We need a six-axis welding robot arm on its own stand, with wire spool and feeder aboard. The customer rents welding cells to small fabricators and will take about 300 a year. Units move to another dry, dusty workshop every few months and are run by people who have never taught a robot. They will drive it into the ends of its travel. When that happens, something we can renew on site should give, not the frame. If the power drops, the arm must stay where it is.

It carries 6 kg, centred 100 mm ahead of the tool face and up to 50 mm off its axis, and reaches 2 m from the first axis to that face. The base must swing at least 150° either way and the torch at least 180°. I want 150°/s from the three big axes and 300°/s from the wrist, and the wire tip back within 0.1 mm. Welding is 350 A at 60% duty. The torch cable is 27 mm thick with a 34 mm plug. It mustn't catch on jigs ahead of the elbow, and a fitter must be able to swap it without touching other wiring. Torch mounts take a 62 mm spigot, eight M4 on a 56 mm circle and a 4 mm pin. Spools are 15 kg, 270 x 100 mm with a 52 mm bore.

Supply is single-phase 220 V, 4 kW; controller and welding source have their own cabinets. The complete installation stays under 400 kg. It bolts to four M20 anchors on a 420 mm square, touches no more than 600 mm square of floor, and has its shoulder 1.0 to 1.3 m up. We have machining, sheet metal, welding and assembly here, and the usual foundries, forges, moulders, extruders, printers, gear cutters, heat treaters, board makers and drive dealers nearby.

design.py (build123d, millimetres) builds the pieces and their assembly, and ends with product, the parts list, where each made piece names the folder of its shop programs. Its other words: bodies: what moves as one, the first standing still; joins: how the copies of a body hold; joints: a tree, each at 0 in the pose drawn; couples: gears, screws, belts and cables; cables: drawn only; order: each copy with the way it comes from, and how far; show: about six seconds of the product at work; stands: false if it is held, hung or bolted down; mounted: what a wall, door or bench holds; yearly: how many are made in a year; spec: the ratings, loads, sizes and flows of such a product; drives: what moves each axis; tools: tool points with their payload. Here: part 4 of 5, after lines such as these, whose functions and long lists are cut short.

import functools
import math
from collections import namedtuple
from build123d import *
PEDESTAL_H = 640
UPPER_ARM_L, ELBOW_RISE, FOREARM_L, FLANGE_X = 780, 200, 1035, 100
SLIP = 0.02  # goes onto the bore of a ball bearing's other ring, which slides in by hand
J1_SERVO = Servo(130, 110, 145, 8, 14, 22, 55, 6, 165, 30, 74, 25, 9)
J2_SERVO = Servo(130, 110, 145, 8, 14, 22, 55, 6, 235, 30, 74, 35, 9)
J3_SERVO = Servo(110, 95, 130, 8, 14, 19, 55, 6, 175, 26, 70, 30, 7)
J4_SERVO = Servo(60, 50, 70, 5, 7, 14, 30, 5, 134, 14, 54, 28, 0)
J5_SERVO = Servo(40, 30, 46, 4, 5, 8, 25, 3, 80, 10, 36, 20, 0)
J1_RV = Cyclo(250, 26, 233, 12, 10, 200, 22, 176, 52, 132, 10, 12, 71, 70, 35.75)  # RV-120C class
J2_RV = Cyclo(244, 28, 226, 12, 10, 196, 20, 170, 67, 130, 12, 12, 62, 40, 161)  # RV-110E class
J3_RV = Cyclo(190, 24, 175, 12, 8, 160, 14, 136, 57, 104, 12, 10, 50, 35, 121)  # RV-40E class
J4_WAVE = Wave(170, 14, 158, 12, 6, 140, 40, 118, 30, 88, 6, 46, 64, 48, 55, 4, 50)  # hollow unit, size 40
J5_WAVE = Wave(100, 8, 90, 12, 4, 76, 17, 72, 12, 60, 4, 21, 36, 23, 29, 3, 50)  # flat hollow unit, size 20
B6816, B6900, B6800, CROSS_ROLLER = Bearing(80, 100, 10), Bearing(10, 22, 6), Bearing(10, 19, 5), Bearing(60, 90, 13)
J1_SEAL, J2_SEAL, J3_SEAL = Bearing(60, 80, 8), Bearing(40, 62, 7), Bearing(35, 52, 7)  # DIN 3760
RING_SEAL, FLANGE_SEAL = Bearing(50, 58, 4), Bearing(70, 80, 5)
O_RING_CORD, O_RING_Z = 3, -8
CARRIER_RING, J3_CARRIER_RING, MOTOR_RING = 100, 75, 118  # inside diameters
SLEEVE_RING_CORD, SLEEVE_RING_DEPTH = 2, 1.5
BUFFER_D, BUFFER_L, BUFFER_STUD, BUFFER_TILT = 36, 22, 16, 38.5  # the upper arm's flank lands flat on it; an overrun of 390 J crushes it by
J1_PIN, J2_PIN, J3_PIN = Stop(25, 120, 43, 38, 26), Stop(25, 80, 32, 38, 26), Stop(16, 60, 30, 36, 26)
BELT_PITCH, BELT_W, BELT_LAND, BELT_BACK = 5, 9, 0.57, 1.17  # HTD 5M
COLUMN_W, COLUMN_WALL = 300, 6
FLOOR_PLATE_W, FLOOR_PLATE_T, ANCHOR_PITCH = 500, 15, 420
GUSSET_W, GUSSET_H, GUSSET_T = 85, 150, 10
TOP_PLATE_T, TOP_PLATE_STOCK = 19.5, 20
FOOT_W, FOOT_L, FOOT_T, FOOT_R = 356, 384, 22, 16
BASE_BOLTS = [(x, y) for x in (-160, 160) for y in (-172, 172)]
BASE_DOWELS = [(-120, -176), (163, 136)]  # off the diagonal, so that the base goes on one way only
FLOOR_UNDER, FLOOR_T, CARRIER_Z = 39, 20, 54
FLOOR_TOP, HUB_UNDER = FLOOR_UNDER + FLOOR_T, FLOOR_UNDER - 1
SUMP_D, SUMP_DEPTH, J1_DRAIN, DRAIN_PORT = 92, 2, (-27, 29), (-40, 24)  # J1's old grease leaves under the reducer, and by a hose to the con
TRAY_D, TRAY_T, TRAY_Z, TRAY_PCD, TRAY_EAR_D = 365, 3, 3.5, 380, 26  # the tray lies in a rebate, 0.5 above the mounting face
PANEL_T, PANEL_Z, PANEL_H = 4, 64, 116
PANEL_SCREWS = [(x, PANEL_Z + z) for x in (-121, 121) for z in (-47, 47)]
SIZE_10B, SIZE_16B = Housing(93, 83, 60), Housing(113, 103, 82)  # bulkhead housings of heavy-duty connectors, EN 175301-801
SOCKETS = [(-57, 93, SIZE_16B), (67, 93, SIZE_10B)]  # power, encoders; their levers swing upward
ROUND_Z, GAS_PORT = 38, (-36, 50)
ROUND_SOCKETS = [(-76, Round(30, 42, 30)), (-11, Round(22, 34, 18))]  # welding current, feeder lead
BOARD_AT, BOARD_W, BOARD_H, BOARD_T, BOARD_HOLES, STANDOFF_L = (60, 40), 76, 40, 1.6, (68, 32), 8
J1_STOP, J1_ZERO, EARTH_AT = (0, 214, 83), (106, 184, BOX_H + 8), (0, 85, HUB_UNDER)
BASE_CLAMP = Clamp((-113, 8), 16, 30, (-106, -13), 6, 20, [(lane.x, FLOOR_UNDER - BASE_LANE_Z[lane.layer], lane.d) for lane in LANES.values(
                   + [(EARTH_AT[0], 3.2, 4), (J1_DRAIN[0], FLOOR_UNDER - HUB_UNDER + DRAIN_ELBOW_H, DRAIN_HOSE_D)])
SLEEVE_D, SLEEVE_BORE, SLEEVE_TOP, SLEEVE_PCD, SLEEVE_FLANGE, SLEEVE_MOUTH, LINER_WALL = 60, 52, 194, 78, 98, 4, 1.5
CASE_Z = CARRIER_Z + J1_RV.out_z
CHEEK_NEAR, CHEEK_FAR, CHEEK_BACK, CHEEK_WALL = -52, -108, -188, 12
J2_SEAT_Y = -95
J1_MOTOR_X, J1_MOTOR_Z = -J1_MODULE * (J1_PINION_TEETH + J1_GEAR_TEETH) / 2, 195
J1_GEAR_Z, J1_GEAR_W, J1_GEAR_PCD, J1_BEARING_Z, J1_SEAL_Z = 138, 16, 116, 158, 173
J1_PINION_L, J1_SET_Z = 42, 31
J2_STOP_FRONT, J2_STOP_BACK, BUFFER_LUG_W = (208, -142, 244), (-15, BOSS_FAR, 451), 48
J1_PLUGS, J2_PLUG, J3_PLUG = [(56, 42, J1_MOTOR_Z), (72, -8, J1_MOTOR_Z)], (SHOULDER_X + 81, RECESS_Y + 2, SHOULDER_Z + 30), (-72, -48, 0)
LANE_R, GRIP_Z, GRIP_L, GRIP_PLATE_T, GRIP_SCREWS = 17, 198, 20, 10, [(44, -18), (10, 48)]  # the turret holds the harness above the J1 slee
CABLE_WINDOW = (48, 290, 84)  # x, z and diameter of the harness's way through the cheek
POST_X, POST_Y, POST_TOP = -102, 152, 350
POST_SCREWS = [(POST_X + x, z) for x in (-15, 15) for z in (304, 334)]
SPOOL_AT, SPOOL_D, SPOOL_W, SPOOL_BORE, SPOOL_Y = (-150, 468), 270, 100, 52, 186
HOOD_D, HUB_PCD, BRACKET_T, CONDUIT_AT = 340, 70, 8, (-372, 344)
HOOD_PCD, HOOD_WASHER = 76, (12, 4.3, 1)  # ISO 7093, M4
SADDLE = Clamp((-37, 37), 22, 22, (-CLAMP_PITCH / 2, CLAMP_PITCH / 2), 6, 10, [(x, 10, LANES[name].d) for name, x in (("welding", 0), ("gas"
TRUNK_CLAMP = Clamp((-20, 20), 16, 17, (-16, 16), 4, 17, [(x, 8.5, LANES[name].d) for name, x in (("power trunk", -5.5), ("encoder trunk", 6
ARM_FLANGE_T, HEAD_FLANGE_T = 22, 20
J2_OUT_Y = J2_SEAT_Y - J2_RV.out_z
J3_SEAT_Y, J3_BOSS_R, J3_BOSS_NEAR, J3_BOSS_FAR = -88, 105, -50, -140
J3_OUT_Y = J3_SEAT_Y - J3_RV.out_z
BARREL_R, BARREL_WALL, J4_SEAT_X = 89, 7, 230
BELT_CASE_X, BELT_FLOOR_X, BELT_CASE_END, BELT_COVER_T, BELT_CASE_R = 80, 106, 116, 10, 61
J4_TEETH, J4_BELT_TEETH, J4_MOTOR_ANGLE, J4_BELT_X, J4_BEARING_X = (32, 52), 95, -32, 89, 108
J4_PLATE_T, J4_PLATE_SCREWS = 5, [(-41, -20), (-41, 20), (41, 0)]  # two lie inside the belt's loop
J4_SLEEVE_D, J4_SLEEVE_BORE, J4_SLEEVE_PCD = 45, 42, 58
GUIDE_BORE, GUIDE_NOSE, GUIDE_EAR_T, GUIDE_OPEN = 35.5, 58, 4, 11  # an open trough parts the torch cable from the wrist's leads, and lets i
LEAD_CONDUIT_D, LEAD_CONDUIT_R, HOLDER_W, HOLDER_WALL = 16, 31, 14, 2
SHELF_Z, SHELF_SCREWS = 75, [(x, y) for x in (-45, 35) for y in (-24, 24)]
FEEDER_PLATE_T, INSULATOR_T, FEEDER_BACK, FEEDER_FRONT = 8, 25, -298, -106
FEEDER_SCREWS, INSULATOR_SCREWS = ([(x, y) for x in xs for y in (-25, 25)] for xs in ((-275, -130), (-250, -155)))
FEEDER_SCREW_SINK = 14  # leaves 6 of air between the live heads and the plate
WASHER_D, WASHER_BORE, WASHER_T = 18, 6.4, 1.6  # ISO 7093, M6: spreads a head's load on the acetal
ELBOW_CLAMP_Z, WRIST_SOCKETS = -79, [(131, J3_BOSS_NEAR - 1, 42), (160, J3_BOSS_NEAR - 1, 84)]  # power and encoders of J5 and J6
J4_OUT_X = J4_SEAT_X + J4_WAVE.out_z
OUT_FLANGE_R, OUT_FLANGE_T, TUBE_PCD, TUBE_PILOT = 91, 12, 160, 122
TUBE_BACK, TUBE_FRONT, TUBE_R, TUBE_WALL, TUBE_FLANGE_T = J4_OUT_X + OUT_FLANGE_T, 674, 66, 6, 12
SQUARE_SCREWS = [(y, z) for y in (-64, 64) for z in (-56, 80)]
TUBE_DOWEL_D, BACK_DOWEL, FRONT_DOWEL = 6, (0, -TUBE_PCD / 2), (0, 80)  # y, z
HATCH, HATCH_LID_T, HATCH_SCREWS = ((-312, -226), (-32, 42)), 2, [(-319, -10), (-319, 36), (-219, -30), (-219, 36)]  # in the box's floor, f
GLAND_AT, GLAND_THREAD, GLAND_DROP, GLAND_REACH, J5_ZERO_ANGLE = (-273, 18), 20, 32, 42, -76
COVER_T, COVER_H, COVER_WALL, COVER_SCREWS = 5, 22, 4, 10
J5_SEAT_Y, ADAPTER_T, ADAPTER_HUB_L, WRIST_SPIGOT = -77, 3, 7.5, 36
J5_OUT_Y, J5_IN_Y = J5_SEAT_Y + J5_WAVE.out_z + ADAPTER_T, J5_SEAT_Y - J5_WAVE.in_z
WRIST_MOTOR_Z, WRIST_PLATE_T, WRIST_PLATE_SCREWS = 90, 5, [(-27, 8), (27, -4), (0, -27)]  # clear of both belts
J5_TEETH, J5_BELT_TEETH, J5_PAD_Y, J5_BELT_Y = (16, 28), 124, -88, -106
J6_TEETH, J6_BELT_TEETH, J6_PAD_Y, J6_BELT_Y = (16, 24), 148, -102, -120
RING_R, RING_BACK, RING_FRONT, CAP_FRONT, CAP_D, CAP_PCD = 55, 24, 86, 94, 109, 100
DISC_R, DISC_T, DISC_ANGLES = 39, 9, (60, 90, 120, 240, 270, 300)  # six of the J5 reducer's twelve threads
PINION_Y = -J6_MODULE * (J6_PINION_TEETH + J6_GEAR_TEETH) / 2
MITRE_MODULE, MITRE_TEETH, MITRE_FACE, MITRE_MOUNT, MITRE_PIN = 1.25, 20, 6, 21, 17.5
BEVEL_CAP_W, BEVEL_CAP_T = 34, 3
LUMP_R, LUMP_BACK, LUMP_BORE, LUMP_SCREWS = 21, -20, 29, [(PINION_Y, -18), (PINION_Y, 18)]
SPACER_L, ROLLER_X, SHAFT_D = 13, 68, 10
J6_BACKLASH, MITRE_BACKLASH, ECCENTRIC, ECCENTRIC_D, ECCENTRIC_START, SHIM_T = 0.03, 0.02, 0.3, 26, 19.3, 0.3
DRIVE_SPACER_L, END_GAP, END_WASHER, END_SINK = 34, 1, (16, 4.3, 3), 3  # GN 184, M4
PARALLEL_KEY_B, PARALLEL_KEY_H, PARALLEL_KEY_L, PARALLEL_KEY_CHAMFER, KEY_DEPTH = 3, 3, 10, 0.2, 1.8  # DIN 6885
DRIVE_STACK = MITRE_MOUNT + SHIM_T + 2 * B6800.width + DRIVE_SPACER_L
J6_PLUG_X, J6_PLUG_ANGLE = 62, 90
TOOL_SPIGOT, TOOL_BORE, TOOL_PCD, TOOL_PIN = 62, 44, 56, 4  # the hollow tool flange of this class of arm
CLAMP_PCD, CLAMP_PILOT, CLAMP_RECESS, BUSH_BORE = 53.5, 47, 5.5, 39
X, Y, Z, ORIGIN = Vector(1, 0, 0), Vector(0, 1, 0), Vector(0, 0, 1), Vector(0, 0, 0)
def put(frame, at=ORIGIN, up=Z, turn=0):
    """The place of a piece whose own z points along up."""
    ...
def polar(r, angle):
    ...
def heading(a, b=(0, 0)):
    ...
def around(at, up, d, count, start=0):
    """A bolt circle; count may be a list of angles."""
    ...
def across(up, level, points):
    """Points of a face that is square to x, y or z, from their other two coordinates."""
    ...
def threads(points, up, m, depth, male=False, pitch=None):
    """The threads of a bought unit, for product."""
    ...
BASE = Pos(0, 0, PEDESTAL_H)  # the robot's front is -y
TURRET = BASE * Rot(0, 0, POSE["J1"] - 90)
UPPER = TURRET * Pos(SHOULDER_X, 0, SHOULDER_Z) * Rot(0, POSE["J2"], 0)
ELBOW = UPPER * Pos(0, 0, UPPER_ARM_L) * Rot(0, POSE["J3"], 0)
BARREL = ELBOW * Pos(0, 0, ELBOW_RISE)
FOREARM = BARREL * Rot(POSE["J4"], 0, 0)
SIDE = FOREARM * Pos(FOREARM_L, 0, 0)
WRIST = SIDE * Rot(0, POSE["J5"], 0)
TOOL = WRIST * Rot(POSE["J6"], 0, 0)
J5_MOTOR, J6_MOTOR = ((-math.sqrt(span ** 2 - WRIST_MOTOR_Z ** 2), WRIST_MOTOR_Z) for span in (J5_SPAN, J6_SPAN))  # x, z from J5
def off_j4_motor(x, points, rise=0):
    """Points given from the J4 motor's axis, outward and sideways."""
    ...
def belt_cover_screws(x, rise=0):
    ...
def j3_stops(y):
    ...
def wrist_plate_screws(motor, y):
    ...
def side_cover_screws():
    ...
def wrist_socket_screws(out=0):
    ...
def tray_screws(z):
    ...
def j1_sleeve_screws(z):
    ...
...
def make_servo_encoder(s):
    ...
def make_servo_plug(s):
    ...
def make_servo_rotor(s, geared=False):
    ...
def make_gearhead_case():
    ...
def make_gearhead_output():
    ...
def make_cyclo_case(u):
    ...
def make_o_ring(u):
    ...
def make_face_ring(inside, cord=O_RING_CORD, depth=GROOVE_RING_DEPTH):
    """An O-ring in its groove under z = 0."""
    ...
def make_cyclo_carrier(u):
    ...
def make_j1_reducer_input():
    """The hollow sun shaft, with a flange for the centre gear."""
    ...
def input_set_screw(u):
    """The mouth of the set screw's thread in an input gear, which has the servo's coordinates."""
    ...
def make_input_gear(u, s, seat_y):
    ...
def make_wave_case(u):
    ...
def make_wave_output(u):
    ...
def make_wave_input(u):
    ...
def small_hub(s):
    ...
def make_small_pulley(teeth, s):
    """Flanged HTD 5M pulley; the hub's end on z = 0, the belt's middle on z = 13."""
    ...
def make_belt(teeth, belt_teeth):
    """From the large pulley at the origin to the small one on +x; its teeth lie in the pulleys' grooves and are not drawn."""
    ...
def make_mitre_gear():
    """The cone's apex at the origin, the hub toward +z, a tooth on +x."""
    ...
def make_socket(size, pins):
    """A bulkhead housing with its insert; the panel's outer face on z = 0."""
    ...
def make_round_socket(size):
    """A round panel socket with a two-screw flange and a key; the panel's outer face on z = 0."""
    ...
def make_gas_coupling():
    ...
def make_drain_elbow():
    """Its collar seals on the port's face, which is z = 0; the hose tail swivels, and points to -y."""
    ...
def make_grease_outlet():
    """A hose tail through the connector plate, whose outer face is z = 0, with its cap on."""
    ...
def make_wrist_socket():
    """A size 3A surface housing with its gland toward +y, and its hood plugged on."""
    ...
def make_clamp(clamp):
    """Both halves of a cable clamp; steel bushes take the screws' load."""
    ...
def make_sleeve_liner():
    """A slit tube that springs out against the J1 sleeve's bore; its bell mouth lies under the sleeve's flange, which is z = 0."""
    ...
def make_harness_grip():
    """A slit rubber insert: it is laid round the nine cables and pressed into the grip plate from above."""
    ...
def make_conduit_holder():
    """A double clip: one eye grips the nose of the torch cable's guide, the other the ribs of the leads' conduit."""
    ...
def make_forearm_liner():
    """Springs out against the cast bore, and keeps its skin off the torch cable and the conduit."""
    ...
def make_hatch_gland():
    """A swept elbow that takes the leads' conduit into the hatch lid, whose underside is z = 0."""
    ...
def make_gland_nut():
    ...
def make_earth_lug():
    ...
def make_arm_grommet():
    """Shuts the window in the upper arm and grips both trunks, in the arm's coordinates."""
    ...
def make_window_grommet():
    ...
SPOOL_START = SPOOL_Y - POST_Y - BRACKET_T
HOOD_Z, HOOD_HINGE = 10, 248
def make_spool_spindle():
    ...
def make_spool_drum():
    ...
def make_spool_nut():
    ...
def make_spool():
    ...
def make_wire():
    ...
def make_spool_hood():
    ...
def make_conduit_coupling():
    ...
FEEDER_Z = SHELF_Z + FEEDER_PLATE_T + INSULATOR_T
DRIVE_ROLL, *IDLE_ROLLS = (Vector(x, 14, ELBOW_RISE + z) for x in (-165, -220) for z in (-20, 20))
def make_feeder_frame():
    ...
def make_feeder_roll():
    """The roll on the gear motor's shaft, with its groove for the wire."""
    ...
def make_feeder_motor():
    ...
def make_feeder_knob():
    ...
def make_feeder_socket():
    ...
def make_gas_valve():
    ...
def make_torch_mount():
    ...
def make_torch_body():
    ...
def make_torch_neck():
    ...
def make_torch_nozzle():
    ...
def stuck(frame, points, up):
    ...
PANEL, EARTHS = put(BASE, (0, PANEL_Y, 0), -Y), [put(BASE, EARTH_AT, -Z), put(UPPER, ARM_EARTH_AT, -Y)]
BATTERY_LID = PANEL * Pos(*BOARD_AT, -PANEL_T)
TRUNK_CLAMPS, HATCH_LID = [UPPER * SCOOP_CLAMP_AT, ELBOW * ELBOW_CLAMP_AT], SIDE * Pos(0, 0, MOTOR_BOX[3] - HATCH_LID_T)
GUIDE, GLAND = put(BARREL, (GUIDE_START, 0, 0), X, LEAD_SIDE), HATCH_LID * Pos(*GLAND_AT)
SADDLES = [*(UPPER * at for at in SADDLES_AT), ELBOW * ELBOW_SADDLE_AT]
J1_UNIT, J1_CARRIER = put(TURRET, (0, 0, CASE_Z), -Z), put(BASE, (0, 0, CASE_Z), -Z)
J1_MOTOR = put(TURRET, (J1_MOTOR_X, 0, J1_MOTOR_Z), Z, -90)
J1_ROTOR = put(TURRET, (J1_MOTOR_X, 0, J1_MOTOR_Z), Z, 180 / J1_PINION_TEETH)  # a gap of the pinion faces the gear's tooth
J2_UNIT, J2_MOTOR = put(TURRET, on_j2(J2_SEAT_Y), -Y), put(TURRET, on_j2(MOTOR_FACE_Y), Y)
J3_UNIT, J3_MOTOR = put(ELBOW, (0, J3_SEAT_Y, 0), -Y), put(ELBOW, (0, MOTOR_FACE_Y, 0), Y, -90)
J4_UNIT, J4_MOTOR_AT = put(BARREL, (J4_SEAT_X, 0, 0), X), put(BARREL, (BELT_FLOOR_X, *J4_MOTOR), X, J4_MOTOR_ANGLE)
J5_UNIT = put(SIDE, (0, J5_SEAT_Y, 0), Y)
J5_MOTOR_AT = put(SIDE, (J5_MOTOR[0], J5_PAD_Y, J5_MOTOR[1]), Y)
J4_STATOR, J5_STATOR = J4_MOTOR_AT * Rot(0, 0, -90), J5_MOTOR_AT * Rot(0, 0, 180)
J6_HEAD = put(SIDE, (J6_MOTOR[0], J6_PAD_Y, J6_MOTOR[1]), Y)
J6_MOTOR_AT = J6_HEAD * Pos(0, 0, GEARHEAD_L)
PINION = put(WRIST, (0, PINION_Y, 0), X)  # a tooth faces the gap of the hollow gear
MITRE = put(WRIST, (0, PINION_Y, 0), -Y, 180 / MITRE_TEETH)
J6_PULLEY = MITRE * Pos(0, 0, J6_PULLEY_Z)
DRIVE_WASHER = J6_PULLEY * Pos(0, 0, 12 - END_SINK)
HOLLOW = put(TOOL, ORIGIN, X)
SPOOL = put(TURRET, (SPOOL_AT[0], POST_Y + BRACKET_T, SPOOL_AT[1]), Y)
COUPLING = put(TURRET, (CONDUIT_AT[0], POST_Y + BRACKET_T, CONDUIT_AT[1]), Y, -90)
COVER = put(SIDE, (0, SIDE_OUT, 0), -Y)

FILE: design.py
BUFFER, J1_STOP_AT, J2_STOP_AT, J3_STOPS_AT = put(TURRET, J2_STOP_FRONT, BUFFER_WAY), put(BASE, J1_STOP), put(TURRET, J2_STOP_BACK, -Y), stuck(ELBOW, j3_stops(J3_BOSS_FAR), -Y)
HOOD_WASHERS = stuck(SPOOL, around((0, 0, HOOD_Z + 2), Z, HOOD_PCD, 4), Z)
J6_PLUG = put(WRIST, X * J6_PLUG_X + J6_PLUG_WAY * (RING_R - 1), J6_PLUG_WAY)
WASHERS = stuck(ELBOW, across(Z, SHELF_Z + FEEDER_PLATE_T + FEEDER_SCREW_SINK, FEEDER_SCREWS), -Z)
WRIST_PULLEYS = [at * Pos(0, 0, -WRIST_PLATE_T) * Rot(180, 0, 0) for at in (J5_MOTOR_AT, J6_HEAD)]
J4_PULLEY = J4_MOTOR_AT * Pos(0, 0, J4_BELT_X - 13 - BELT_FLOOR_X)


def case_heads(unit, at):
    return stuck(at, case_screws(unit, (0, 0, unit.flange), Z), Z)


def clamp_heads(clamp, *places):
    return [at * Pos(x, 0, clamp.seat) for at in places for x in clamp.screws]


def stop_pin(pin, at):
    return at * Pos(0, 0, -pin.seat) * make_pin(pin.d, pin.length)


def stop_sleeve(pin, at):
    return at * Pos(0, 0, pin.length - pin.seat - pin.sleeve_l - 1) * make_stop_sleeve(pin)


def motor_heads(s, at):
    return stuck(at, motor_screws(s, (0, 0, s.flange), Z), Z)


SCREWS = {  # ISO 4762, class 12.9: thread, length, places. Screws and set screws get medium thread lock, but none at the earth lugs and the spool hood
    "Base bolt": (16, 40, stuck(BASE, across(Z, FOOT_T - 1, BASE_BOLTS), Z)),
    "J1 carrier screw": (12, 35, stuck(BASE, output_screws(J1_RV, (0, 0, HUB_UNDER), -Z), -Z)),
    "Panel screw": (5, 12, stuck(PANEL, across(Z, 0, PANEL_SCREWS), -Z)),
    "Socket screw": (4, 8, stuck(PANEL, across(Z, -4, socket_screws()), -Z)),
    "Board screw": (3, 6, stuck(BATTERY_LID, across(Z, PANEL_T + STANDOFF_L + BOARD_T, board_holes()), Z)),
    "Battery lid screw": (4, 8, stuck(PANEL, across(Z, -PANEL_T, battery_lid_screws()), -Z)),
    "Base clamp screw": (BASE_CLAMP.screw, 30, clamp_heads(BASE_CLAMP, BASE * BASE_CLAMP_AT)),
    "Grip plate screw": (6, 20, stuck(TURRET, across(Z, GRIP_Z + GRIP_PLATE_T, GRIP_SCREWS), Z)),
    "Earth screw": (5, 8, [at * Pos(0, 0, 1) for at in EARTHS]),
    "J1 case screw": (10, 40, case_heads(J1_RV, J1_UNIT)),
    "J1 gear screw": (5, 16, stuck(TURRET, around((0, 0, J1_GEAR_Z + 9), Z, J1_GEAR_PCD, 6), Z)),
    "J1 motor screw": (8, 30, motor_heads(J1_SERVO, J1_MOTOR)),
    "J2 case screw": (10, 45, case_heads(J2_RV, J2_UNIT)),
    "J2 motor screw": (8, 30, motor_heads(J2_SERVO, J2_MOTOR)),
    "J2 carrier screw": (12, 40, stuck(UPPER, output_screws(J2_RV, (0, J2_OUT_Y - ARM_FLANGE_T, 0), -Y), -Y)),
    "J3 carrier screw": (10, 35, stuck(UPPER, output_screws(J3_RV, (0, J3_OUT_Y - HEAD_FLANGE_T, UPPER_ARM_L), -Y), -Y)),
    "Saddle screw": (SADDLE.screw, 20, clamp_heads(SADDLE, *SADDLES)),
    "Trunk clamp screw": (TRUNK_CLAMP.screw, 25, clamp_heads(TRUNK_CLAMP, *TRUNK_CLAMPS)),
    "J3 case screw": (8, 40, case_heads(J3_RV, J3_UNIT)),
    "J3 motor screw": (8, 30, motor_heads(J3_SERVO, J3_MOTOR)),
    "J4 case screw": (6, 25, case_heads(J4_WAVE, J4_UNIT)),
    "J4 input screw": (4, 12, stuck(BARREL, around((J4_SEAT_X - J4_WAVE.in_z - 7, 0, 0), -X, J4_WAVE.in_pcd, 6), -X)),
    "J4 motor screw": (5, 12, motor_heads(J4_SERVO, J4_MOTOR_AT)),
    "J4 plate screw": (5, 12, stuck(BARREL, off_j4_motor(BELT_FLOOR_X - J4_PLATE_T, J4_PLATE_SCREWS), -X)),
    "Belt cover screw": (5, 20, stuck(BARREL, belt_cover_screws(BELT_CASE_X - BELT_COVER_T), -X)),
    "J4 sleeve screw, thread lock": (4, 12, stuck(GUIDE, around(ORIGIN, -Z, J4_SLEEVE_PCD, 2), -Z)),
    "Guide screw, thread lock": (4, 16, stuck(GUIDE, around(-Z * GUIDE_EAR_T, -Z, J4_SLEEVE_PCD, 2, 90), -Z)),
    "Wrist socket screw": (4, 12, stuck(ELBOW, wrist_socket_screws(4), Y)),
    "Hatch screw": (4, 10, stuck(HATCH_LID, across(Z, 0, HATCH_SCREWS), -Z)),
    "J4 output screw": (6, 25, stuck(FOREARM, output_screws(J4_WAVE, (TUBE_BACK + 4, 0, 0), X), X)),
    "Tube screw": (6, 25, stuck(FOREARM, around((TUBE_BACK + TUBE_FLANGE_T, 0, 0), X, TUBE_PCD, 8, 22.5), X)),
    "Wrist arm screw": (8, 25, stuck(FOREARM, across(X, TUBE_FRONT - TUBE_FLANGE_T, SQUARE_SCREWS), -X)),
    "J5 case screw": (4, 14, case_heads(J5_WAVE, J5_UNIT)),
    "J5 input screw": (3, 12, stuck(SIDE, around((0, J5_IN_Y - 8, 0), -Y, J5_WAVE.in_pcd, 6), -Y)),
    "J5 motor screw": (4, 10, motor_heads(J5_SERVO, J5_MOTOR_AT)),
    "J6 motor screw": (4, 10, motor_heads(J5_SERVO, J6_HEAD)),
    "Wrist plate screw": (4, 12, [at for motor, y in ((J5_MOTOR, J5_PAD_Y), (J6_MOTOR, J6_PAD_Y)) for at in stuck(SIDE, wrist_plate_screws(motor, y - WRIST_PLATE_T), -Y)]),
    "Side cover screw": (4, 12, stuck(COVER, across(Z, COVER_T, side_cover_screws()), Z)),

    "J5 output screw": (4, 20, stuck(WRIST, wrist_screws((0, J5_OUT_Y + DISC_T, 0), Y), Y)),
    "Bevel cap screw": (3, 10, stuck(WRIST, across(X, LUMP_BACK - BEVEL_CAP_T, LUMP_SCREWS), -X)),
    "Bearing cap screw": (4, 16, stuck(WRIST, around((CAP_FRONT, 0, 0), X, CAP_PCD, 8, 22.5), X)),
    "Flange clamp screw": (3, 16, stuck(HOLLOW, around((0, 0, ROLLER_FRONT + 10), Z, CLAMP_PCD, CLAMP_ANGLES), Z)),
    "Torch screw": (4, 12, stuck(TOOL, around((FLANGE_X + 6, 0, 0), X, TOOL_PCD, 8), X)),
    "Spool bracket screw": (8, 20, stuck(TURRET, across(Y, POST_Y + BRACKET_T, POST_SCREWS), Y)),
    "Spool hub screw": (6, 20, stuck(SPOOL, around((0, 0, HOOD_Z), Z, HUB_PCD, 4, 45), Z)),
    "Hood screw": (4, 12, [at * Pos(0, 0, HOOD_WASHER[2]) for at in HOOD_WASHERS]),
    "Coupling screw": (8, 25, [COUPLING * Pos(0, 0, -BRACKET_T) * Rot(180, 0, 0)]),
    "Feeder plate screw": (8, 20, stuck(ELBOW, across(Z, SHELF_Z + FEEDER_PLATE_T, SHELF_SCREWS), Z)),
    "Feeder screw": (6, 25, [at * Pos(0, 0, WASHER_T) for at in WASHERS]),
    "Insulator screw": (6, 20, stuck(ELBOW, across(Z, SHELF_Z, INSULATOR_SCREWS), -Z)),
}
FLUSH_SCREWS = {"J1 sleeve screw": (5, 12, stuck(BASE, j1_sleeve_screws(HUB_UNDER - 4.95), -Z)), "Tray screw": (4, 12, stuck(BASE, tray_screws(TRAY_Z - TRAY_T + 0.02), -Z)),
                "Drive shaft screw, thread lock": (4, 12, [DRIVE_WASHER * Pos(0, 0, END_WASHER[2])])}  # ISO 10642
SCREWS |= FLUSH_SCREWS
J1_PINION = J1_ROTOR * Pos(0, 0, J1_GEAR_Z - 1 - J1_MOTOR_Z)
GEAR_SET_SCREWS = [put(at, (-s.shaft / 2 - 8, 0, z), -X) for at, s, z in ((J1_PINION, J1_SERVO, J1_SET_Z), (J2_MOTOR, J2_SERVO, -32), (J3_MOTOR, J3_SERVO, -32))]
PULLEY_SET_SCREWS = [put(at, (-s.shaft / 2 - 6, 0, 3), -X) for at, s in ((J4_PULLEY, J4_SERVO), (WRIST_PULLEYS[0], J5_SERVO), (WRIST_PULLEYS[1], J5_SERVO))]
SLEEVE_SET_SCREW = put(WRIST, (MITRE_MOUNT + B6900.width + SPACER_L / 2, PINION_Y - (ECCENTRIC_D - SLIP) / 2 - 4, ECCENTRIC), -Y)
J1_BEARING, J4_BEARING = TURRET * Pos(0, 0, J1_BEARING_Z), put(BARREL, (J4_BEARING_X, 0, 0), X)
DRIVE_BEARINGS = [MITRE * Pos(0, 0, z) for z in (MITRE_MOUNT + SHIM_T, DRIVE_STACK - B6800.width)]
PINION_BEARINGS = [PINION * Pos(0, 0, z) for z in (MITRE_MOUNT, PINION_SHOULDER - B6900.width)]


def screws(name):
    m, length, places = SCREWS[name]
    return [at * (make_countersunk_screw if name in FLUSH_SCREWS else make_screw)(m, length) for at in places]


if __name__ == "__main__":
    gusset, standoff, wrist_plate = make_pedestal_gusset(), make_standoff(), make_wrist_motor_plate()
    assembly = Compound(children=[
        Location() * make_pedestal_foot(),  # Pedestal foot-1
        Pos(0, 0, FLOOR_PLATE_T) * make_pedestal_column(),  # Pedestal column-1
        *[Rot(0, 0, 90 * k) * put(Location(), (COLUMN_W / 2, GUSSET_T / 2, FLOOR_PLATE_T), -Y) * gusset for k in range(4)],  # Pedestal gusset
        Pos(0, 0, PEDESTAL_H - TOP_PLATE_T) * make_pedestal_top(),  # Pedestal top-1
        *[BASE * Pos(x, y, -16) * make_pin(12, 30) for x, y in BASE_DOWELS],  # Base dowel
        BASE * make_base(),  # Base-1
        BASE * Pos(0, 0, TRAY_Z - TRAY_T) * make_cable_tray(),  # Cable tray-1
        put(BASE, (*J1_DRAIN, HUB_UNDER), -Z) * make_drain_elbow(),  # Drain elbow-1
        PANEL * make_connector_plate(),  # Connector plate-1
        put(PANEL, (*SOCKETS[0][:2], 0), -Z) * make_socket(SIZE_16B, (10, 4)),  # Power socket-1
        put(PANEL, (*SOCKETS[1][:2], 0), -Z) * make_socket(SIZE_10B, (7, 6)),  # Encoder socket-1
        put(PANEL, (ROUND_SOCKETS[0][0], ROUND_Z, 0), -Z) * make_round_socket(ROUND_SOCKETS[0][1]),  # Welding socket-1
        put(PANEL, (ROUND_SOCKETS[1][0], ROUND_Z, 0), -Z) * make_round_socket(ROUND_SOCKETS[1][1]),  # Feeder lead socket-1
        put(PANEL, (*GAS_PORT, 0), -Z) * make_gas_coupling(),  # Gas coupling-1
        put(PANEL, (*DRAIN_PORT, 0), -Z) * make_grease_outlet(),  # Grease outlet-1
        BATTERY_LID * make_battery_lid(),  # Battery lid-1
        *[BATTERY_LID * Pos(x, y, PANEL_T) * standoff for x, y in board_holes()],  # Standoff
        BATTERY_LID * Pos(0, 0, PANEL_T + STANDOFF_L) * make_battery_board(),  # Battery board-1
        BASE * Pos(0, 0, HUB_UNDER) * make_j1_cable_sleeve(),  # J1 cable sleeve-1
        BASE * Pos(0, 0, HUB_UNDER - 5) * make_sleeve_liner(),  # J1 sleeve liner-1
        BASE * BASE_CLAMP_AT * make_clamp(BASE_CLAMP),  # Base clamp-1
        put(BASE, (0, 0, HUB_UNDER), -Z) * make_face_ring(SLEEVE_D, SLEEVE_RING_CORD, SLEEVE_RING_DEPTH),  # Sleeve O-ring-1
        *[at * make_face_ring(CARRIER_RING) for at in (BASE * Pos(0, 0, CARRIER_Z), put(UPPER, (0, J2_OUT_Y, 0), Y))],  # Carrier O-ring
        put(UPPER, (0, J3_OUT_Y, UPPER_ARM_L), Y) * make_face_ring(J3_CARRIER_RING),  # J3 carrier O-ring-1
        J1_MOTOR * make_face_ring(MOTOR_RING),  # Motor O-ring-1
        *[at * make_earth_lug() for at in EARTHS],  # Earth lug
        UPPER * make_arm_grommet(),  # Arm grommet-1
        TURRET * Pos(0, 0, GRIP_Z) * make_harness_grip(),  # Harness grip-1
        TURRET * Pos(0, 0, GRIP_Z) * make_grip_plate(),  # Grip plate-1
        put(TURRET, (CABLE_WINDOW[0], CHEEK_FAR, CABLE_WINDOW[1]), Y) * make_window_grommet(),  # Window grommet-1
        BUFFER * make_buffer(),  # Stop buffer-1
        J1_STOP_AT * Pos(0, 0, -J1_PIN.seat) * make_j1_stop_pin(),  # J1 stop pin-1
        stop_pin(J2_PIN, J2_STOP_AT),  # J2 stop pin-1
        *[stop_pin(J3_PIN, at) for at in J3_STOPS_AT],  # J3 stop pin
        *[stop_sleeve(pin, at) for pin, at in ((J1_PIN, J1_STOP_AT), (J2_PIN, J2_STOP_AT))],  # Stop sleeve
        *[stop_sleeve(J3_PIN, at) for at in J3_STOPS_AT],  # J3 stop sleeve
        J1_CARRIER * make_cyclo_carrier(J1_RV),  # J1 reducer carrier-1
        J1_UNIT * make_cyclo_case(J1_RV),  # J1 reducer case-1
        J1_UNIT * make_o_ring(J1_RV),  # J1 O-ring-1
        J1_UNIT * make_j1_reducer_input(),  # J1 reducer input-1
        TURRET * Pos(0, 0, J1_GEAR_Z) * make_j1_centre_gear(),  # J1 centre gear-1
        J1_BEARING * make_ring(B6816, True),  # J1 bearing outer ring-1
        J1_BEARING * make_ring(B6816, False),  # J1 bearing inner ring-1
        put(TURRET, (0, 0, J1_SEAL_Z + J1_SEAL.width), -Z) * make_seal(J1_SEAL),  # J1 seal-1
        TURRET * make_turret(),  # Turret-1
        J1_MOTOR * make_servo_stator(J1_SERVO),  # J1 motor stator-1
        J1_MOTOR * make_servo_brake(J1_SERVO),  # J1 motor brake-1
        J1_MOTOR * make_servo_encoder(J1_SERVO),  # J1 motor encoder-1
        J1_MOTOR * make_servo_plug(J1_SERVO),  # J1 motor plug-1
        J1_ROTOR * make_servo_rotor(J1_SERVO),  # J1 motor rotor-1
        J1_PINION * make_j1_pinion(),  # J1 pinion-1
        *[at * make_set_screw(6, 8) for at in GEAR_SET_SCREWS],  # Gear set screw
        *[at * make_grease_plug() for at in (*stuck(TURRET, J1_PLUGS, Z), put(TURRET, J2_PLUG, Y), put(ELBOW, J3_PLUG, Y), *stuck(UPPER, HUB_PLUGS, -Y))],  # Grease plug
        J2_UNIT * make_cyclo_case(J2_RV),  # J2 reducer case-1
        J2_UNIT * make_o_ring(J2_RV),  # J2 O-ring-1
        put(UPPER, (0, J2_SEAT_Y, 0), -Y) * make_cyclo_carrier(J2_RV),  # J2 reducer carrier-1
        J2_MOTOR * make_input_gear(J2_RV, J2_SERVO, J2_SEAT_Y),  # J2 reducer input gear-1
        put(J2_MOTOR, (0, 0, -11), -Z) * make_seal(J2_SEAL),  # J2 seal-1
        J2_MOTOR * make_servo_stator(J2_SERVO),  # J2 motor stator-1
        J2_MOTOR * make_servo_brake(J2_SERVO),  # J2 motor brake-1
        J2_MOTOR * make_servo_encoder(J2_SERVO),  # J2 motor encoder-1
        J2_MOTOR * make_servo_plug(J2_SERVO),  # J2 motor plug-1
        J2_MOTOR * make_servo_rotor(J2_SERVO),  # J2 motor rotor-1
        put(TURRET, (0, POST_Y + BRACKET_T, 0), -Y) * make_spool_bracket(),  # Spool bracket-1
        SPOOL * make_spool_spindle(),  # Spool spindle-1
        SPOOL * make_spool_drum(),  # Spool drum-1
        SPOOL * Pos(0, 0, SPOOL_START + SPOOL_W) * make_spool_nut(),  # Spool nut-1
        SPOOL * Pos(0, 0, HOOD_Z) * make_spool_hood(),  # Spool hood-1
        *[at * make_tube(*HOOD_WASHER) for at in HOOD_WASHERS],  # Hood washer
        SPOOL * Pos(0, 0, SPOOL_START) * make_spool(),  # Spool-1
        SPOOL * Pos(0, 0, SPOOL_START) * make_wire(),  # Welding wire-1
        COUPLING * make_conduit_coupling(),  # Conduit coupling-1
        UPPER * make_upper_arm(),  # Upper arm-1
        *[at * make_clamp(SADDLE) for at in SADDLES],  # Cable saddle
        *[at * make_clamp(TRUNK_CLAMP) for at in TRUNK_CLAMPS],  # Trunk clamp
        put(UPPER, (0, J3_SEAT_Y, UPPER_ARM_L), -Y) * make_cyclo_carrier(J3_RV),  # J3 reducer carrier-1
        J3_UNIT * make_cyclo_case(J3_RV),  # J3 reducer case-1
        J3_UNIT * make_o_ring(J3_RV),  # J3 O-ring-1
        J3_MOTOR * make_input_gear(J3_RV, J3_SERVO, J3_SEAT_Y),  # J3 reducer input gear-1
        put(J3_MOTOR, (0, 0, -11), -Z) * make_seal(J3_SEAL),  # J3 seal-1
        J3_MOTOR * make_servo_stator(J3_SERVO),  # J3 motor stator-1
        J3_MOTOR * make_servo_brake(J3_SERVO),  # J3 motor brake-1
        J3_MOTOR * make_servo_encoder(J3_SERVO),  # J3 motor encoder-1
        J3_MOTOR * make_servo_plug(J3_SERVO),  # J3 motor plug-1
        J3_MOTOR * make_servo_rotor(J3_SERVO),  # J3 motor rotor-1
        ELBOW * make_elbow_housing(),  # Elbow housing-1
        *[at * make_wrist_socket() for at in stuck(ELBOW, WRIST_SOCKETS, Y)],  # Wrist socket
        J4_UNIT * make_wave_case(J4_WAVE),  # J4 reducer case-1
        J4_UNIT * make_wave_input(J4_WAVE),  # J4 reducer input-1
        put(FOREARM, (J4_SEAT_X, 0, 0), X) * make_wave_output(J4_WAVE),  # J4 reducer output-1
        put(BARREL, (J4_PULLEY_X, 0, 0), X) * make_j4_pulley_shaft(),  # J4 pulley shaft-1
        J4_BEARING * make_ring(B6816, True),  # J4 bearing outer ring-1
        J4_BEARING * make_ring(B6816, False),  # J4 bearing inner ring-1
        J4_MOTOR_AT * Pos(0, 0, -J4_PLATE_T) * make_j4_motor_plate(),  # J4 motor plate-1
        J4_STATOR * make_servo_stator(J4_SERVO),  # J4 motor stator-1
        J4_STATOR * make_servo_brake(J4_SERVO),  # J4 motor brake-1
        J4_STATOR * make_servo_encoder(J4_SERVO),  # J4 motor encoder-1
        J4_MOTOR_AT * make_servo_rotor(J4_SERVO),  # J4 motor rotor-1
        J4_PULLEY * make_small_pulley(J4_TEETH[0], J4_SERVO),  # J4 motor pulley-1
        put(BARREL, (J4_BELT_X, 0, 0), X, J4_MOTOR_ANGLE) * make_belt(J4_TEETH, J4_BELT_TEETH),  # J4 belt-1
        BARREL * make_belt_cover(),  # Belt cover-1
        put(BARREL, (BELT_CASE_X - BELT_COVER_T, 0, 0), X) * make_j4_cable_sleeve(),  # J4 cable sleeve-1
        GUIDE * make_torch_cable_guide(),  # Torch cable guide-1
        GUIDE * Pos(0, 0, GUIDE_END - GUIDE_START - 3 - HOLDER_W) * make_conduit_holder(),  # Conduit holder-1
        ELBOW * Pos(0, 0, SHELF_Z) * make_feeder_plate(),  # Feeder plate-1
        ELBOW * Pos(0, 0, SHELF_Z + FEEDER_PLATE_T) * make_feeder_insulator(),  # Feeder insulator-1
        *[at * make_tube(WASHER_D, WASHER_BORE, WASHER_T) for at in WASHERS],  # Feeder washer
        ELBOW * make_feeder_frame(),  # Feeder frame-1
        ELBOW * make_feeder_motor(),  # Feeder motor-1
        put(ELBOW, DRIVE_ROLL, Y) * make_feeder_roll(),  # Feeder roll-1
        BARREL * Pos(FEEDER_FRONT - 14, 0, 48) * make_feeder_knob(),  # Feeder front knob-1
        BARREL * Pos(FEEDER_BACK + 34, 0, 48) * make_feeder_knob(),  # Feeder rear knob-1
        ELBOW * make_feeder_socket(),  # Feeder socket-1
        ELBOW * make_gas_valve(),  # Gas valve-1
        put(FOREARM, (J4_OUT_X, 0, 0), X) * make_j4_output_flange(),  # J4 output flange-1
        FOREARM * make_forearm_tube(),  # Forearm tube-1
        put(FOREARM, (TUBE_BACK + 5, 0, 0), X) * make_forearm_liner(),  # Forearm liner-1
        *[put(FOREARM, (x - 10, *at), X) * make_pin(TUBE_DOWEL_D, 20) for x, at in ((TUBE_BACK, BACK_DOWEL), (TUBE_FRONT, FRONT_DOWEL))],  # Tube dowel
        SIDE * make_wrist_arm(),  # Wrist arm-1
        COVER * make_side_cover(),  # Side cover-1
        HATCH_LID * make_hatch_lid(),  # Hatch lid-1
        GLAND * make_hatch_gland(),  # Hatch gland-1
        GLAND * Pos(0, 0, HATCH_LID_T) * make_gland_nut(),  # Gland nut-1
        *[at * Rot(180, 0, 0) * wrist_plate for at in (J5_MOTOR_AT, J6_HEAD)],  # Wrist motor plate
        J5_STATOR * make_servo_stator(J5_SERVO),  # J5 motor stator-1
        J5_STATOR * make_servo_brake(J5_SERVO),  # J5 motor brake-1
        J5_STATOR * make_servo_encoder(J5_SERVO),  # J5 motor encoder-1
        J5_MOTOR_AT * make_servo_rotor(J5_SERVO),  # J5 motor rotor-1
        J6_HEAD * make_gearhead_case(),  # J6 gearhead case-1
        J6_HEAD * make_gearhead_output(),  # J6 gearhead output-1
        J6_MOTOR_AT * make_servo_stator(J5_SERVO),  # J6 motor stator-1
        J6_MOTOR_AT * make_servo_brake(J5_SERVO),  # J6 motor brake-1
        J6_MOTOR_AT * make_servo_encoder(J5_SERVO),  # J6 motor encoder-1
        J6_MOTOR_AT * make_servo_rotor(J5_SERVO, True),  # J6 motor rotor-1
        *[at * make_small_pulley(J5_TEETH[0], J5_SERVO) for at in WRIST_PULLEYS],  # Wrist motor pulley
        *[at * make_set_screw(4, 6) for at in PULLEY_SET_SCREWS],  # Set screw
        put(SIDE, (0, J5_BELT_Y, 0), -Y, heading(J5_MOTOR)) * make_belt(J5_TEETH, J5_BELT_TEETH),  # J5 belt-1
        put(SIDE, (0, J6_BELT_Y, 0), -Y, heading(J6_MOTOR)) * make_belt(J6_TEETH, J6_BELT_TEETH),  # J6 belt-1
        J5_UNIT * make_wave_case(J5_WAVE),  # J5 reducer case-1
        J5_UNIT * make_wave_input(J5_WAVE),  # J5 reducer input-1
        put(WRIST, (0, J5_SEAT_Y, 0), Y) * make_wave_output(J5_WAVE),  # J5 reducer output-1
        put(WRIST, (0, J5_OUT_Y - ADAPTER_T, 0), Y) * make_j5_adapter(),  # J5 adapter-1
        put(SIDE, (0, J5_IN_Y, 0), -Y) * make_j5_pulley(),  # J5 pulley-1
        MITRE * Pos(0, 0, MITRE_START) * make_j6_drive_shaft(),  # J6 drive shaft-1
        J6_PULLEY * make_j6_pulley(),  # J6 pulley-1

        put(MITRE, (SHAFT_D / 2 - KEY_DEPTH, 0, KEY_Z), X, 90) * make_parallel_key_key(),  # Pulley key-1
        DRIVE_WASHER * make_end_washer(),  # Drive shaft washer-1
        DRIVE_BEARINGS[0] * Pos(0, 0, B6800.width) * make_drive_spacer(),  # Drive spacer-1
        *[at * make_ring(B6800, True) for at in DRIVE_BEARINGS],  # Drive bearing outer ring
        *[at * make_ring(B6800, False) for at in DRIVE_BEARINGS],  # Drive bearing inner ring
        *[at * make_mitre_gear() for at in (MITRE, PINION)],  # Mitre gear
        *[put(at, (-8, 0, MITRE_PIN), X) * make_pin(3, 16) for at in (MITRE, PINION)],  # Mitre pin
        WRIST * make_wrist_body(),  # Wrist body-1
        PINION * make_j6_pinion_shaft(),  # J6 pinion shaft-1
        *[at * make_ring(B6900, True) for at in PINION_BEARINGS],  # Pinion bearing outer ring
        *[at * make_ring(B6900, False) for at in PINION_BEARINGS],  # Pinion bearing inner ring
        PINION * Pos(0, 0, MITRE_MOUNT + B6900.width) * make_inner_spacer(),  # Inner spacer-1
        PINION * Pos(0, 0, MITRE_MOUNT + B6900.width) * make_outer_spacer(),  # Outer spacer-1
        PINION * Pos(0, ECCENTRIC, 0) * make_eccentric_sleeve(),  # Eccentric sleeve-1
        SLEEVE_SET_SCREW * make_set_screw(4, 4),  # Sleeve set screw-1
        PINION * Pos(0, ECCENTRIC, PINION_SHOULDER) * make_tube(25, 20, SHIM_T),  # Pinion shim-1
        MITRE * Pos(0, 0, MITRE_MOUNT) * make_tube(16, SHAFT_D, SHIM_T),  # Drive shim-1
        J6_PLUG * make_set_screw(6, 8),  # J6 grease plug-1
        put(WRIST, (LUMP_BACK, PINION_Y, 0), -X) * make_bevel_cap(),  # Bevel cap-1
        put(WRIST, (RING_BACK + 5, 0, 0), X) * make_seal(RING_SEAL),  # Ring seal-1
        HOLLOW * make_j6_gear_shaft(),  # J6 gear shaft-1
        HOLLOW * Pos(0, 0, ROLLER_X) * make_ring(CROSS_ROLLER, True),  # J6 bearing outer ring-1
        HOLLOW * Pos(0, 0, ROLLER_X) * make_ring(CROSS_ROLLER, False),  # J6 bearing inner ring-1
        HOLLOW * make_j6_cable_bush(),  # J6 cable bush-1
        HOLLOW * make_tool_flange(),  # Tool flange-1
        put(WRIST, ORIGIN, X) * make_bearing_cap(),  # Bearing cap-1
        put(WRIST, (CAP_FRONT - 3, 0, 0), -X) * make_seal(FLANGE_SEAL),  # Flange seal-1
        HOLLOW * Pos(*polar(TOOL_PCD / 2, 22.5), FLANGE_X - 8) * make_pin(TOOL_PIN, 12),  # Tool pin-1
        TOOL * make_torch_mount(),  # Torch mount-1
        TOOL * make_torch_body(),  # Torch body-1
        TOOL * make_torch_neck(),  # Torch neck-1
        TOOL * make_torch_nozzle(),  # Torch nozzle-1
        *screws("Base bolt"),  # Base bolt
        *screws("J1 carrier screw"),  # J1 carrier screw
        *screws("J1 sleeve screw"),  # J1 sleeve screw
        *screws("Panel screw"),  # Panel screw
        *screws("Socket screw"),  # Socket screw
        *screws("Board screw"),  # Board screw
        *screws("Earth screw"),  # Earth screw
        *screws("Battery lid screw"),  # Battery lid screw
        *screws("Tray screw"),  # Tray screw
        *screws("Base clamp screw"),  # Base clamp screw
        *screws("Grip plate screw"),  # Grip plate screw
        *screws("J1 case screw"),  # J1 case screw
        *screws("J1 gear screw"),  # J1 gear screw
        *screws("J1 motor screw"),  # J1 motor screw
        *screws("J2 case screw"),  # J2 case screw
        *screws("J2 motor screw"),  # J2 motor screw
        *screws("J2 carrier screw"),  # J2 carrier screw
        *screws("J3 carrier screw"),  # J3 carrier screw
        *screws("Saddle screw"),  # Saddle screw
        *screws("J3 case screw"),  # J3 case screw
        *screws("J3 motor screw"),  # J3 motor screw
        *screws("J4 case screw"),  # J4 case screw
        *screws("J4 input screw"),  # J4 input screw
        *screws("J4 motor screw"),  # J4 motor screw
        *screws("J4 plate screw"),  # J4 plate screw
        *screws("Belt cover screw"),  # Belt cover screw
        *screws("J4 sleeve screw, thread lock"),  # J4 sleeve screw, thread lock
        *screws("Guide screw, thread lock"),  # Guide screw, thread lock
        *screws("Trunk clamp screw"),  # Trunk clamp screw
        *screws("Wrist socket screw"),  # Wrist socket screw
        *screws("Hatch screw"),  # Hatch screw
        *screws("J4 output screw"),  # J4 output screw
        *screws("Tube screw"),  # Tube screw
        *screws("Wrist arm screw"),  # Wrist arm screw
        *screws("J5 case screw"),  # J5 case screw
        *screws("J5 input screw"),  # J5 input screw
        *screws("J5 motor screw"),  # J5 motor screw
        *screws("J6 motor screw"),  # J6 motor screw
        *screws("Wrist plate screw"),  # Wrist plate screw
        *screws("Side cover screw"),  # Side cover screw
        *screws("J5 output screw"),  # J5 output screw
        *screws("Drive shaft screw, thread lock"),  # Drive shaft screw, thread lock
        *screws("Bevel cap screw"),  # Bevel cap screw
        *screws("Bearing cap screw"),  # Bearing cap screw
        *screws("Flange clamp screw"),  # Flange clamp screw
        *screws("Torch screw"),  # Torch screw
        *screws("Spool bracket screw"),  # Spool bracket screw
        *screws("Spool hub screw"),  # Spool hub screw
        *screws("Hood screw"),  # Hood screw
        *screws("Coupling screw"),  # Coupling screw
        *screws("Feeder plate screw"),  # Feeder plate screw
        *screws("Feeder screw"),  # Feeder screw
        *screws("Insulator screw"),  # Insulator screw
    ])


# ================================================================ product
def one(*names):
    """Copies by name: a name without a number stands for its only copy, or for all screws of that name."""
    return [c for n in names for c in ([f"{n}-{k + 1}" for k in range(len(SCREWS[n][2]))] if n in SCREWS else [n if n[-1].isdigit() or n[0] == "@" else n + "-1"])]


def some(name, *numbers):
    return [f"{name}-{k}" for k in numbers]


def servo_parts(axis, rotor=False):
    return [f"{axis} motor {part}" for part in ["stator", "brake", "encoder"] + ["plug"] * (axis in ("J1", "J2", "J3")) + ["rotor"] * rotor]


ORANGE, BLACK = "#e2702f paint", "#1e1f21 paint"
MADE = {
    "Pedestal foot": ("mild steel S235", BLACK), "Pedestal column": ("mild steel S235", BLACK), "Pedestal gusset": ("mild steel S235", BLACK), "Pedestal top": ("mild steel S235", BLACK),
    "Base": ("ductile iron", BLACK), "Connector plate": ("mild steel S235", "zinc steel"), "Battery board": ("FR4", "green plastic"), "J1 cable sleeve": ("steel C45", "blackened steel"),
    "J1 centre gear": ("alloy steel 42CrMo4", "bright steel"), "J1 pinion": ("alloy steel 42CrMo4", "bright steel"), "Turret": ("ductile iron", ORANGE),
    "Spool bracket": ("mild steel S235", "dark grey paint"), "Upper arm": ("ductile iron", ORANGE), "Elbow housing": ("aluminium A356", ORANGE), "Belt cover": ("aluminium A356", ORANGE),
    "J4 motor plate": ("mild steel S235", "zinc steel"), "J4 pulley shaft": ("aluminium 6061-T6", "aluminium"), "J4 cable sleeve": ("acetal (POM)", "white plastic"),
    "Feeder plate": ("mild steel S235", BLACK), "Feeder insulator": ("acetal (POM)", "black plastic"), "J4 output flange": ("aluminium 6061-T6", ORANGE), "Forearm tube": ("aluminium A356", ORANGE),
    "Wrist arm": ("aluminium A356", ORANGE), "Side cover": ("aluminium A356", ORANGE), "Wrist motor plate": ("mild steel S235", "zinc steel"), "J5 pulley": ("aluminium 6061-T6", "aluminium"),
    "J6 pulley": ("aluminium 6061-T6", "aluminium"), "J6 drive shaft": ("alloy steel 42CrMo4", "bright steel"), "Wrist body": ("aluminium A356", ORANGE), "Bevel cap": ("mild steel S235", "zinc steel"),
    "J6 pinion shaft": ("case-hardening steel 16MnCr5", "bright steel"), "Inner spacer": ("free-cutting steel 11SMnPb30", "bright steel"), "Outer spacer": ("free-cutting steel 11SMnPb30", "bright steel"),
    "J6 gear shaft": ("alloy steel 42CrMo4", "bright steel"), "J6 cable bush": ("acetal (POM)", "black plastic"), "Tool flange": ("steel C45", "blackened steel"), "Bearing cap": ("aluminium 6061-T6", "aluminium"),
    "Cable tray": ("mild steel S235", "zinc steel"), "Battery lid": ("mild steel S235", "zinc steel"), "Grip plate": ("mild steel S235", "zinc steel"), "Hatch lid": ("mild steel S235", ORANGE),
    "Eccentric sleeve": ("free-cutting steel 11SMnPb30", "bright steel"), "Drive spacer": ("free-cutting steel 11SMnPb30", "bright steel"), "J5 adapter": ("steel C45", ORANGE),
    "J1 stop pin": ("alloy steel 42CrMo4", "blackened steel"), "Torch cable guide": ("PA12", "black plastic"),
}


def bought(name, material, finish, grams, **more):
    return {"bought": name, "material": material, "finish": finish, "grams": grams, **more}


def servo_entries(axis, name, grams):
    shares = {"stator": ("aluminium", "#2b2c30 paint", 0.52), "brake": ("steel", "#a9abab paint", 0.2), "encoder": ("PA6-GF30", "black plastic", 0.03), "plug": ("zinc", "#33343a paint", 0.02), "rotor": ("steel", "bright steel", 0.23)}
    return {part: bought(name, *shares[part.split()[-1]][:2], round(grams * shares[part.split()[-1]][2])) for part in servo_parts(axis, True)}


def servo_name(frame, watts, torque, brake):
    return f"AC servo motor, {frame} frame, {watts} W, {torque} N m, 220 V, {5000 if frame > 60 else 6000} rpm at most, with shaft seal, thermal protector, 23 bit absolute encoder and 24 V brake {brake} N m"


def o_ring_entry(inside, cord=O_RING_CORD):
    return bought(f"O-ring {inside} x {cord}, NBR 70", "rubber NBR", "black rubber", round(inside * cord ** 2 / 330, 1))


def cyclo_entries(axis, u, name, grams):
    return {f"{axis} O-ring": o_ring_entry(u.pilot - 6),
            f"{axis} reducer case": bought(name, "alloy steel", "grey steel", round(0.42 * grams)),
            f"{axis} reducer carrier": bought(name, "alloy steel", "bright steel", round(0.55 * grams), threads=threads(output_screws(u, (0, 0, u.out_z), Z), Z, u.out_screw, 2 * u.out_screw)),
            f"{axis} reducer input" + " gear" * (u is not J1_RV): bought(name, "alloy steel", "ground steel", round((0.06 if u is J1_RV else 0.025) * grams), threads=threads(around((0, 0, CASE_Z - J1_GEAR_Z), -Z, J1_GEAR_PCD, 6), -Z, 5, 9) if u is J1_RV
                                                                         else threads([input_set_screw(u)], -X, 6, 9))}


def wave_entries(axis, u, name, grams):
    return {f"{axis} reducer case": bought(name, "alloy steel", ORANGE if u is J5_WAVE else "grey steel", round(0.68 * grams)),
            f"{axis} reducer output": bought(name, "bearing steel", ORANGE if u is J5_WAVE else "bright steel", round(0.22 * grams), threads=threads(output_screws(u, (0, 0, u.out_z), Z), Z, u.out_screw, 2 * u.out_screw + 1)),
            f"{axis} reducer input": bought(name, "alloy steel", "bright steel", round(0.1 * grams), threads=threads(around((0, 0, -u.in_z), -Z, u.in_pcd, 6), -Z, u.in_screw, 2 * u.in_screw))}


def bearing_entries(piece, name, grams):
    return {f"{piece} outer ring": bought(name, "bearing steel", "ground steel", round(0.6 * grams)), f"{piece} inner ring": bought(name, "bearing steel", "ground steel", round(0.4 * grams))}


def seal_entry(b, grams):
    return bought(f"rotary shaft seal {b.bore} x {b.od} x {b.width}, NBR", "rubber NBR", "black rubber", grams)


def belt_entry(teeth):
    return bought(f"timing belt HTD 5M, {BELT_W} wide, {teeth * BELT_PITCH} long, {teeth} teeth", "rubber", "black rubber", round(0.15 * teeth), flexible=True)


def pulley_entry(teeth, s, grams):
    return bought(f"timing pulley HTD 5M, {teeth} teeth, {BELT_W} mm belt, bore {s.shaft} with keyway", "aluminium 6061", "aluminium", grams, threads=threads([(-small_hub(s) / 2, 0, 3)], -X, 4, 6))


PAINTED_OVER = ("Tube screw", "Wrist arm screw", "J5 case screw", "J5 output screw", "Belt cover screw")
GEARED = servo_name(40, 100, 0.32, 0.32) + ", on a precision planetary gearbox 10 to 1, play 3 arcmin"
FEEDER, TORCH, HOLDER, REEL = "four-roll MIG feed unit with its 24 V 100 W motor", "air-cooled robot MIG torch 350 A with insulated collision mount", "spool holder with friction brake", "welding wire 1.0 mm, 15 kg on a 270 mm spool"
PIECES = {
    **{name: {"folder": name.lower().replace(" ", "_"), "material": material, "finish": finish} for name, (material, finish) in MADE.items()},
    **{name: {"bought": f"ISO{10642 if name in FLUSH_SCREWS else 4762} M{m}x{length}", "finish": ORANGE if name in PAINTED_OVER else "blackened steel"} for name, (m, length, _) in SCREWS.items()},
    "Gear set screw": {"bought": "ISO4026 M6x8"}, "Set screw": {"bought": "ISO4026 M4x6"}, "Sleeve set screw": {"bought": "ISO4026 M4x4"}, "J6 grease plug": {"bought": "ISO4026 M6x8"},
    **{f"{axis} stop pin": {"bought": f"ISO2338 {pin.d}x{pin.length}"} for axis, pin in (("J2", J2_PIN), ("J3", J3_PIN))}, "Tube dowel": {"bought": f"ISO2338 {TUBE_DOWEL_D}x20"},
    "Base dowel": {"bought": "ISO2338 12x30"}, "Mitre pin": {"bought": "ISO2338 3x16"}, "Tool pin": {"bought": "ISO2338 4x12"},
    "Grease plug": bought("taper screw plug DIN 906 M10x1, sealant-coated", "steel", "blackened steel", 4, threads=threads([ORIGIN], Z, 10, 8, True, 1)),
    "Stop buffer": bought("stop buffer 36 x 22, solid polyurethane of 60 Shore D on a steel plate with an M10 stud", "TPU", "#e6dcbc plastic", 45, threads=threads([ORIGIN], Z, 10, BUFFER_STUD, True)),
    "Stop sleeve": bought("buffer sleeve 25 x 38 x 26, polyurethane 90 Shore A", "TPU", "#e6dcbc plastic", 20), "J3 stop sleeve": bought("buffer sleeve 16 x 36 x 26, polyurethane 90 Shore A", "TPU", "#e6dcbc plastic", 25),
    "Pinion shim": bought("precision shim ring 20 x 25, 0.1 to 0.5 thick as needed", "steel", "bright steel", 0.6), "Drive shim": bought("shim ring DIN 988, 10 x 16, 0.1 to 0.5 thick as needed", "steel", "bright steel", 0.4),
    "Pulley key": bought("parallel key DIN6885 A 3 x 3 x 10, steel C45", "steel C45", "bright steel", 0.66), "Drive shaft washer": bought("countersunk shaft-end washer GN 184, 16 x 3, for M4", "steel", "blackened steel", 4),
    "Drain elbow": bought("swivel elbow hose nipple M10x1, with a sealing collar and a 6 mm tail", "brass", "brass", 20, threads=threads([ORIGIN], Z, 10, 8, True, 1)),
    "Grease outlet": bought("bulkhead hose nipple M10x1, with a 6 mm tail and a screw cap", "brass", "brass", 19, threads=threads([ORIGIN], Z, 10, 7, True, 1)),
    "Standoff": bought("hexagon standoff M3 x 8, male and female", "brass", "brass", 1.5, threads=threads([ORIGIN], Z, 3, PANEL_T, True) + threads([(0, 0, STANDOFF_L)], Z, 3, 6)),
    "Power socket": bought("heavy-duty panel connector, size 16B, single lever, keyed, 40 poles and earth, 500 V 16 A", "aluminium", "grey paint", 260),
    "Encoder socket": bought("heavy-duty panel connector, size 10B, single lever, keyed, 42 poles, 250 V 10 A", "aluminium", "grey paint", 190),
    "Welding socket": bought("insulated welding panel connector EN 60974-12, 70 to 95 mm2, keyed, 400 A", "PA6-GF30 V0", "black plastic", 160),
    "Feeder lead socket": bought("round panel connector, keyed, 10 poles, 60 V 7 A", "zinc", "grey paint", 40),
    "Gas coupling": bought("quick coupling plug for shielding gas, M10x1, with a 6 mm hose tail", "brass", "brass", 18, threads=threads([ORIGIN], Z, 10, 7, True, 1)),
    "Wrist socket": bought("heavy-duty connector pair, size 3A, surface housing and hood, keyed, 12 poles and earth, 400 V 10 A, IP65", "PA6-GF30 V0", "black plastic", 70),
    "Earth lug": bought("crimp ring terminal M5, 2.5 mm2, with serrated ring", "copper", "tin", 2),
    "Arm grommet": bought("split oblong cable entry for a 100 x 60 hole and two cables", "rubber NBR", "black rubber", 80),
    "Sleeve O-ring": o_ring_entry(SLEEVE_D, SLEEVE_RING_CORD), "Carrier O-ring": o_ring_entry(CARRIER_RING), "J3 carrier O-ring": o_ring_entry(J3_CARRIER_RING), "Motor O-ring": o_ring_entry(MOTOR_RING),
    "Cable saddle": bought("split cable clamp with steel bushes, for three cables", "PA6", "black plastic", 35), "Trunk clamp": bought("split cable clamp with steel bushes, for two cables", "PA6", "black plastic", 12),
    "Base clamp": bought("split cable clamp bar with steel bushes, two tiers, for eleven cables", "PA6", "black plastic", 60),
    "J1 sleeve liner": bought("slit liner tube 52 x 49 with a bell mouth, cut to length", "HDPE", "white plastic", 38), "Forearm liner": bought("slit liner tube 118 x 115, cut to length", "HDPE", "black plastic", 205),
    "Conduit holder": bought("double hose clip, 42 and 16 mm, polyurethane", "TPU", "black plastic", 10),
    "Hatch gland": bought("swept 90 degree gland for 16 mm corrugated conduit, M20x1.5, with sealing washer", "PA6", "black plastic", 14, threads=threads([Z * 9], Z, GLAND_THREAD, 9, True, 1.5)),
    "Gland nut": bought("hex lock nut M20x1.5, 24 across flats", "PA6", "black plastic", 1.5, threads=threads([Z * 5], Z, GLAND_THREAD, 5, pitch=1.5)),
    "Hood washer": bought("washer ISO 7093, M4", "steel", "zinc", 0.8),
    "Harness grip": bought("slit cable grip insert, 52 mm, for nine cables", "rubber NBR", "black rubber", 45),
    "Window grommet": bought("cable grommet for an 84 mm hole", "rubber NBR", "black rubber", 18),
    **servo_entries("J1", servo_name(130, 2300, 7.2, 12), 8200), **servo_entries("J2", servo_name(130, 3000, 9.5, 16), 11000), **servo_entries("J3", servo_name(110, 1200, 4, 8), 6000),
    **servo_entries("J4", servo_name(60, 400, 1.27, 1.5), 1600), **servo_entries("J5", servo_name(40, 100, 0.32, 0.32), 620), **servo_entries("J6", GEARED, 620),
    "J6 gearhead case": bought(GEARED, "steel", "grey steel", 200), "J6 gearhead output": bought(GEARED, "steel", "bright steel", 100),
    **cyclo_entries("J1", J1_RV, "cycloidal reducer, hollow, RV-120C class, 35.75 to 1, 1176 N m, tilting moment 3920 N m", 19500),
    **cyclo_entries("J2", J2_RV, "cycloidal reducer, RV-110E class, 161 to 1, 1078 N m, tilting moment 2940 N m", 17400),
    **cyclo_entries("J3", J3_RV, "cycloidal reducer, RV-40E class, 121 to 1, 412 N m, tilting moment 1666 N m", 9300),
    **wave_entries("J4", J4_WAVE, "strain wave reducer, hollow, size 40, 50 to 1, 137 N m, with crossed roller output bearing", 6400),
    **wave_entries("J5", J5_WAVE, "strain wave reducer, flat and hollow, size 20, 50 to 1, 17 N m, with crossed roller output bearing", 900),
    **bearing_entries("J1 bearing", "ball bearing 6816 C3, 80 x 100 x 10", 150), **bearing_entries("J4 bearing", "ball bearing 6816-2RS C3, 80 x 100 x 10", 150),
    **bearing_entries("Drive bearing", "ball bearing 6800-2RS, 10 x 19 x 5", 6), **bearing_entries("Pinion bearing", "ball bearing 6900, 10 x 22 x 6", 10),
    **bearing_entries("J6 bearing", "crossed roller bearing RB6013, 60 x 90 x 13, 24.3 kN", 300),
    "J1 seal": seal_entry(J1_SEAL, 35), "J2 seal": seal_entry(J2_SEAL, 25), "J3 seal": seal_entry(J3_SEAL, 16), "Ring seal": seal_entry(RING_SEAL, 4), "Flange seal": seal_entry(FLANGE_SEAL, 8),
    "J4 belt": belt_entry(J4_BELT_TEETH), "J5 belt": belt_entry(J5_BELT_TEETH), "J6 belt": belt_entry(J6_BELT_TEETH),
    "J4 motor pulley": pulley_entry(J4_TEETH[0], J4_SERVO, 70), "Wrist motor pulley": pulley_entry(J5_TEETH[0], J5_SERVO, 20),
    "Mitre gear": bought(f"mitre bevel gear, module {MITRE_MODULE}, {MITRE_TEETH} teeth, case-hardened, lapped as a pair, bore {SHAFT_D}", "case-hardening steel 16MnCr5", "ground steel", 20),
    "Spool spindle": bought(HOLDER, "steel", "zinc steel", 900, threads=threads(around((0, 0, HOOD_Z), Z, HOOD_PCD, 4), Z, 4, HOOD_Z)), "Spool drum": bought(HOLDER, "PA6", "black plastic", 200), "Spool nut": bought(HOLDER, "PA6", "dark grey plastic", 40),
    "Spool hood": bought("clear dust hood for a 270 mm spool", "PC", "clear", 700),
    "Spool": bought(REEL, "PS", "#232427 plastic", 800), "Welding wire": bought(REEL, "steel", "copper", 15000),
    "Conduit coupling": bought("insulated wire conduit coupling with M8 foot", "PA6-GF30", "black plastic", 70, threads=threads([ORIGIN], -Z, 8, 20)),
    "Feeder washer": bought("washer ISO 7093, M6", "steel", "zinc", 3),
    "Feeder frame": bought(FEEDER, "aluminium", "#9a9c98 paint", 2300, threads=threads(across(Z, FEEDER_Z, FEEDER_SCREWS), -Z, 6, 14)), "Feeder motor": bought(FEEDER, "steel", "#b4b8b6 paint", 2500), "Feeder roll": bought(FEEDER, "steel", "ground steel", 200),
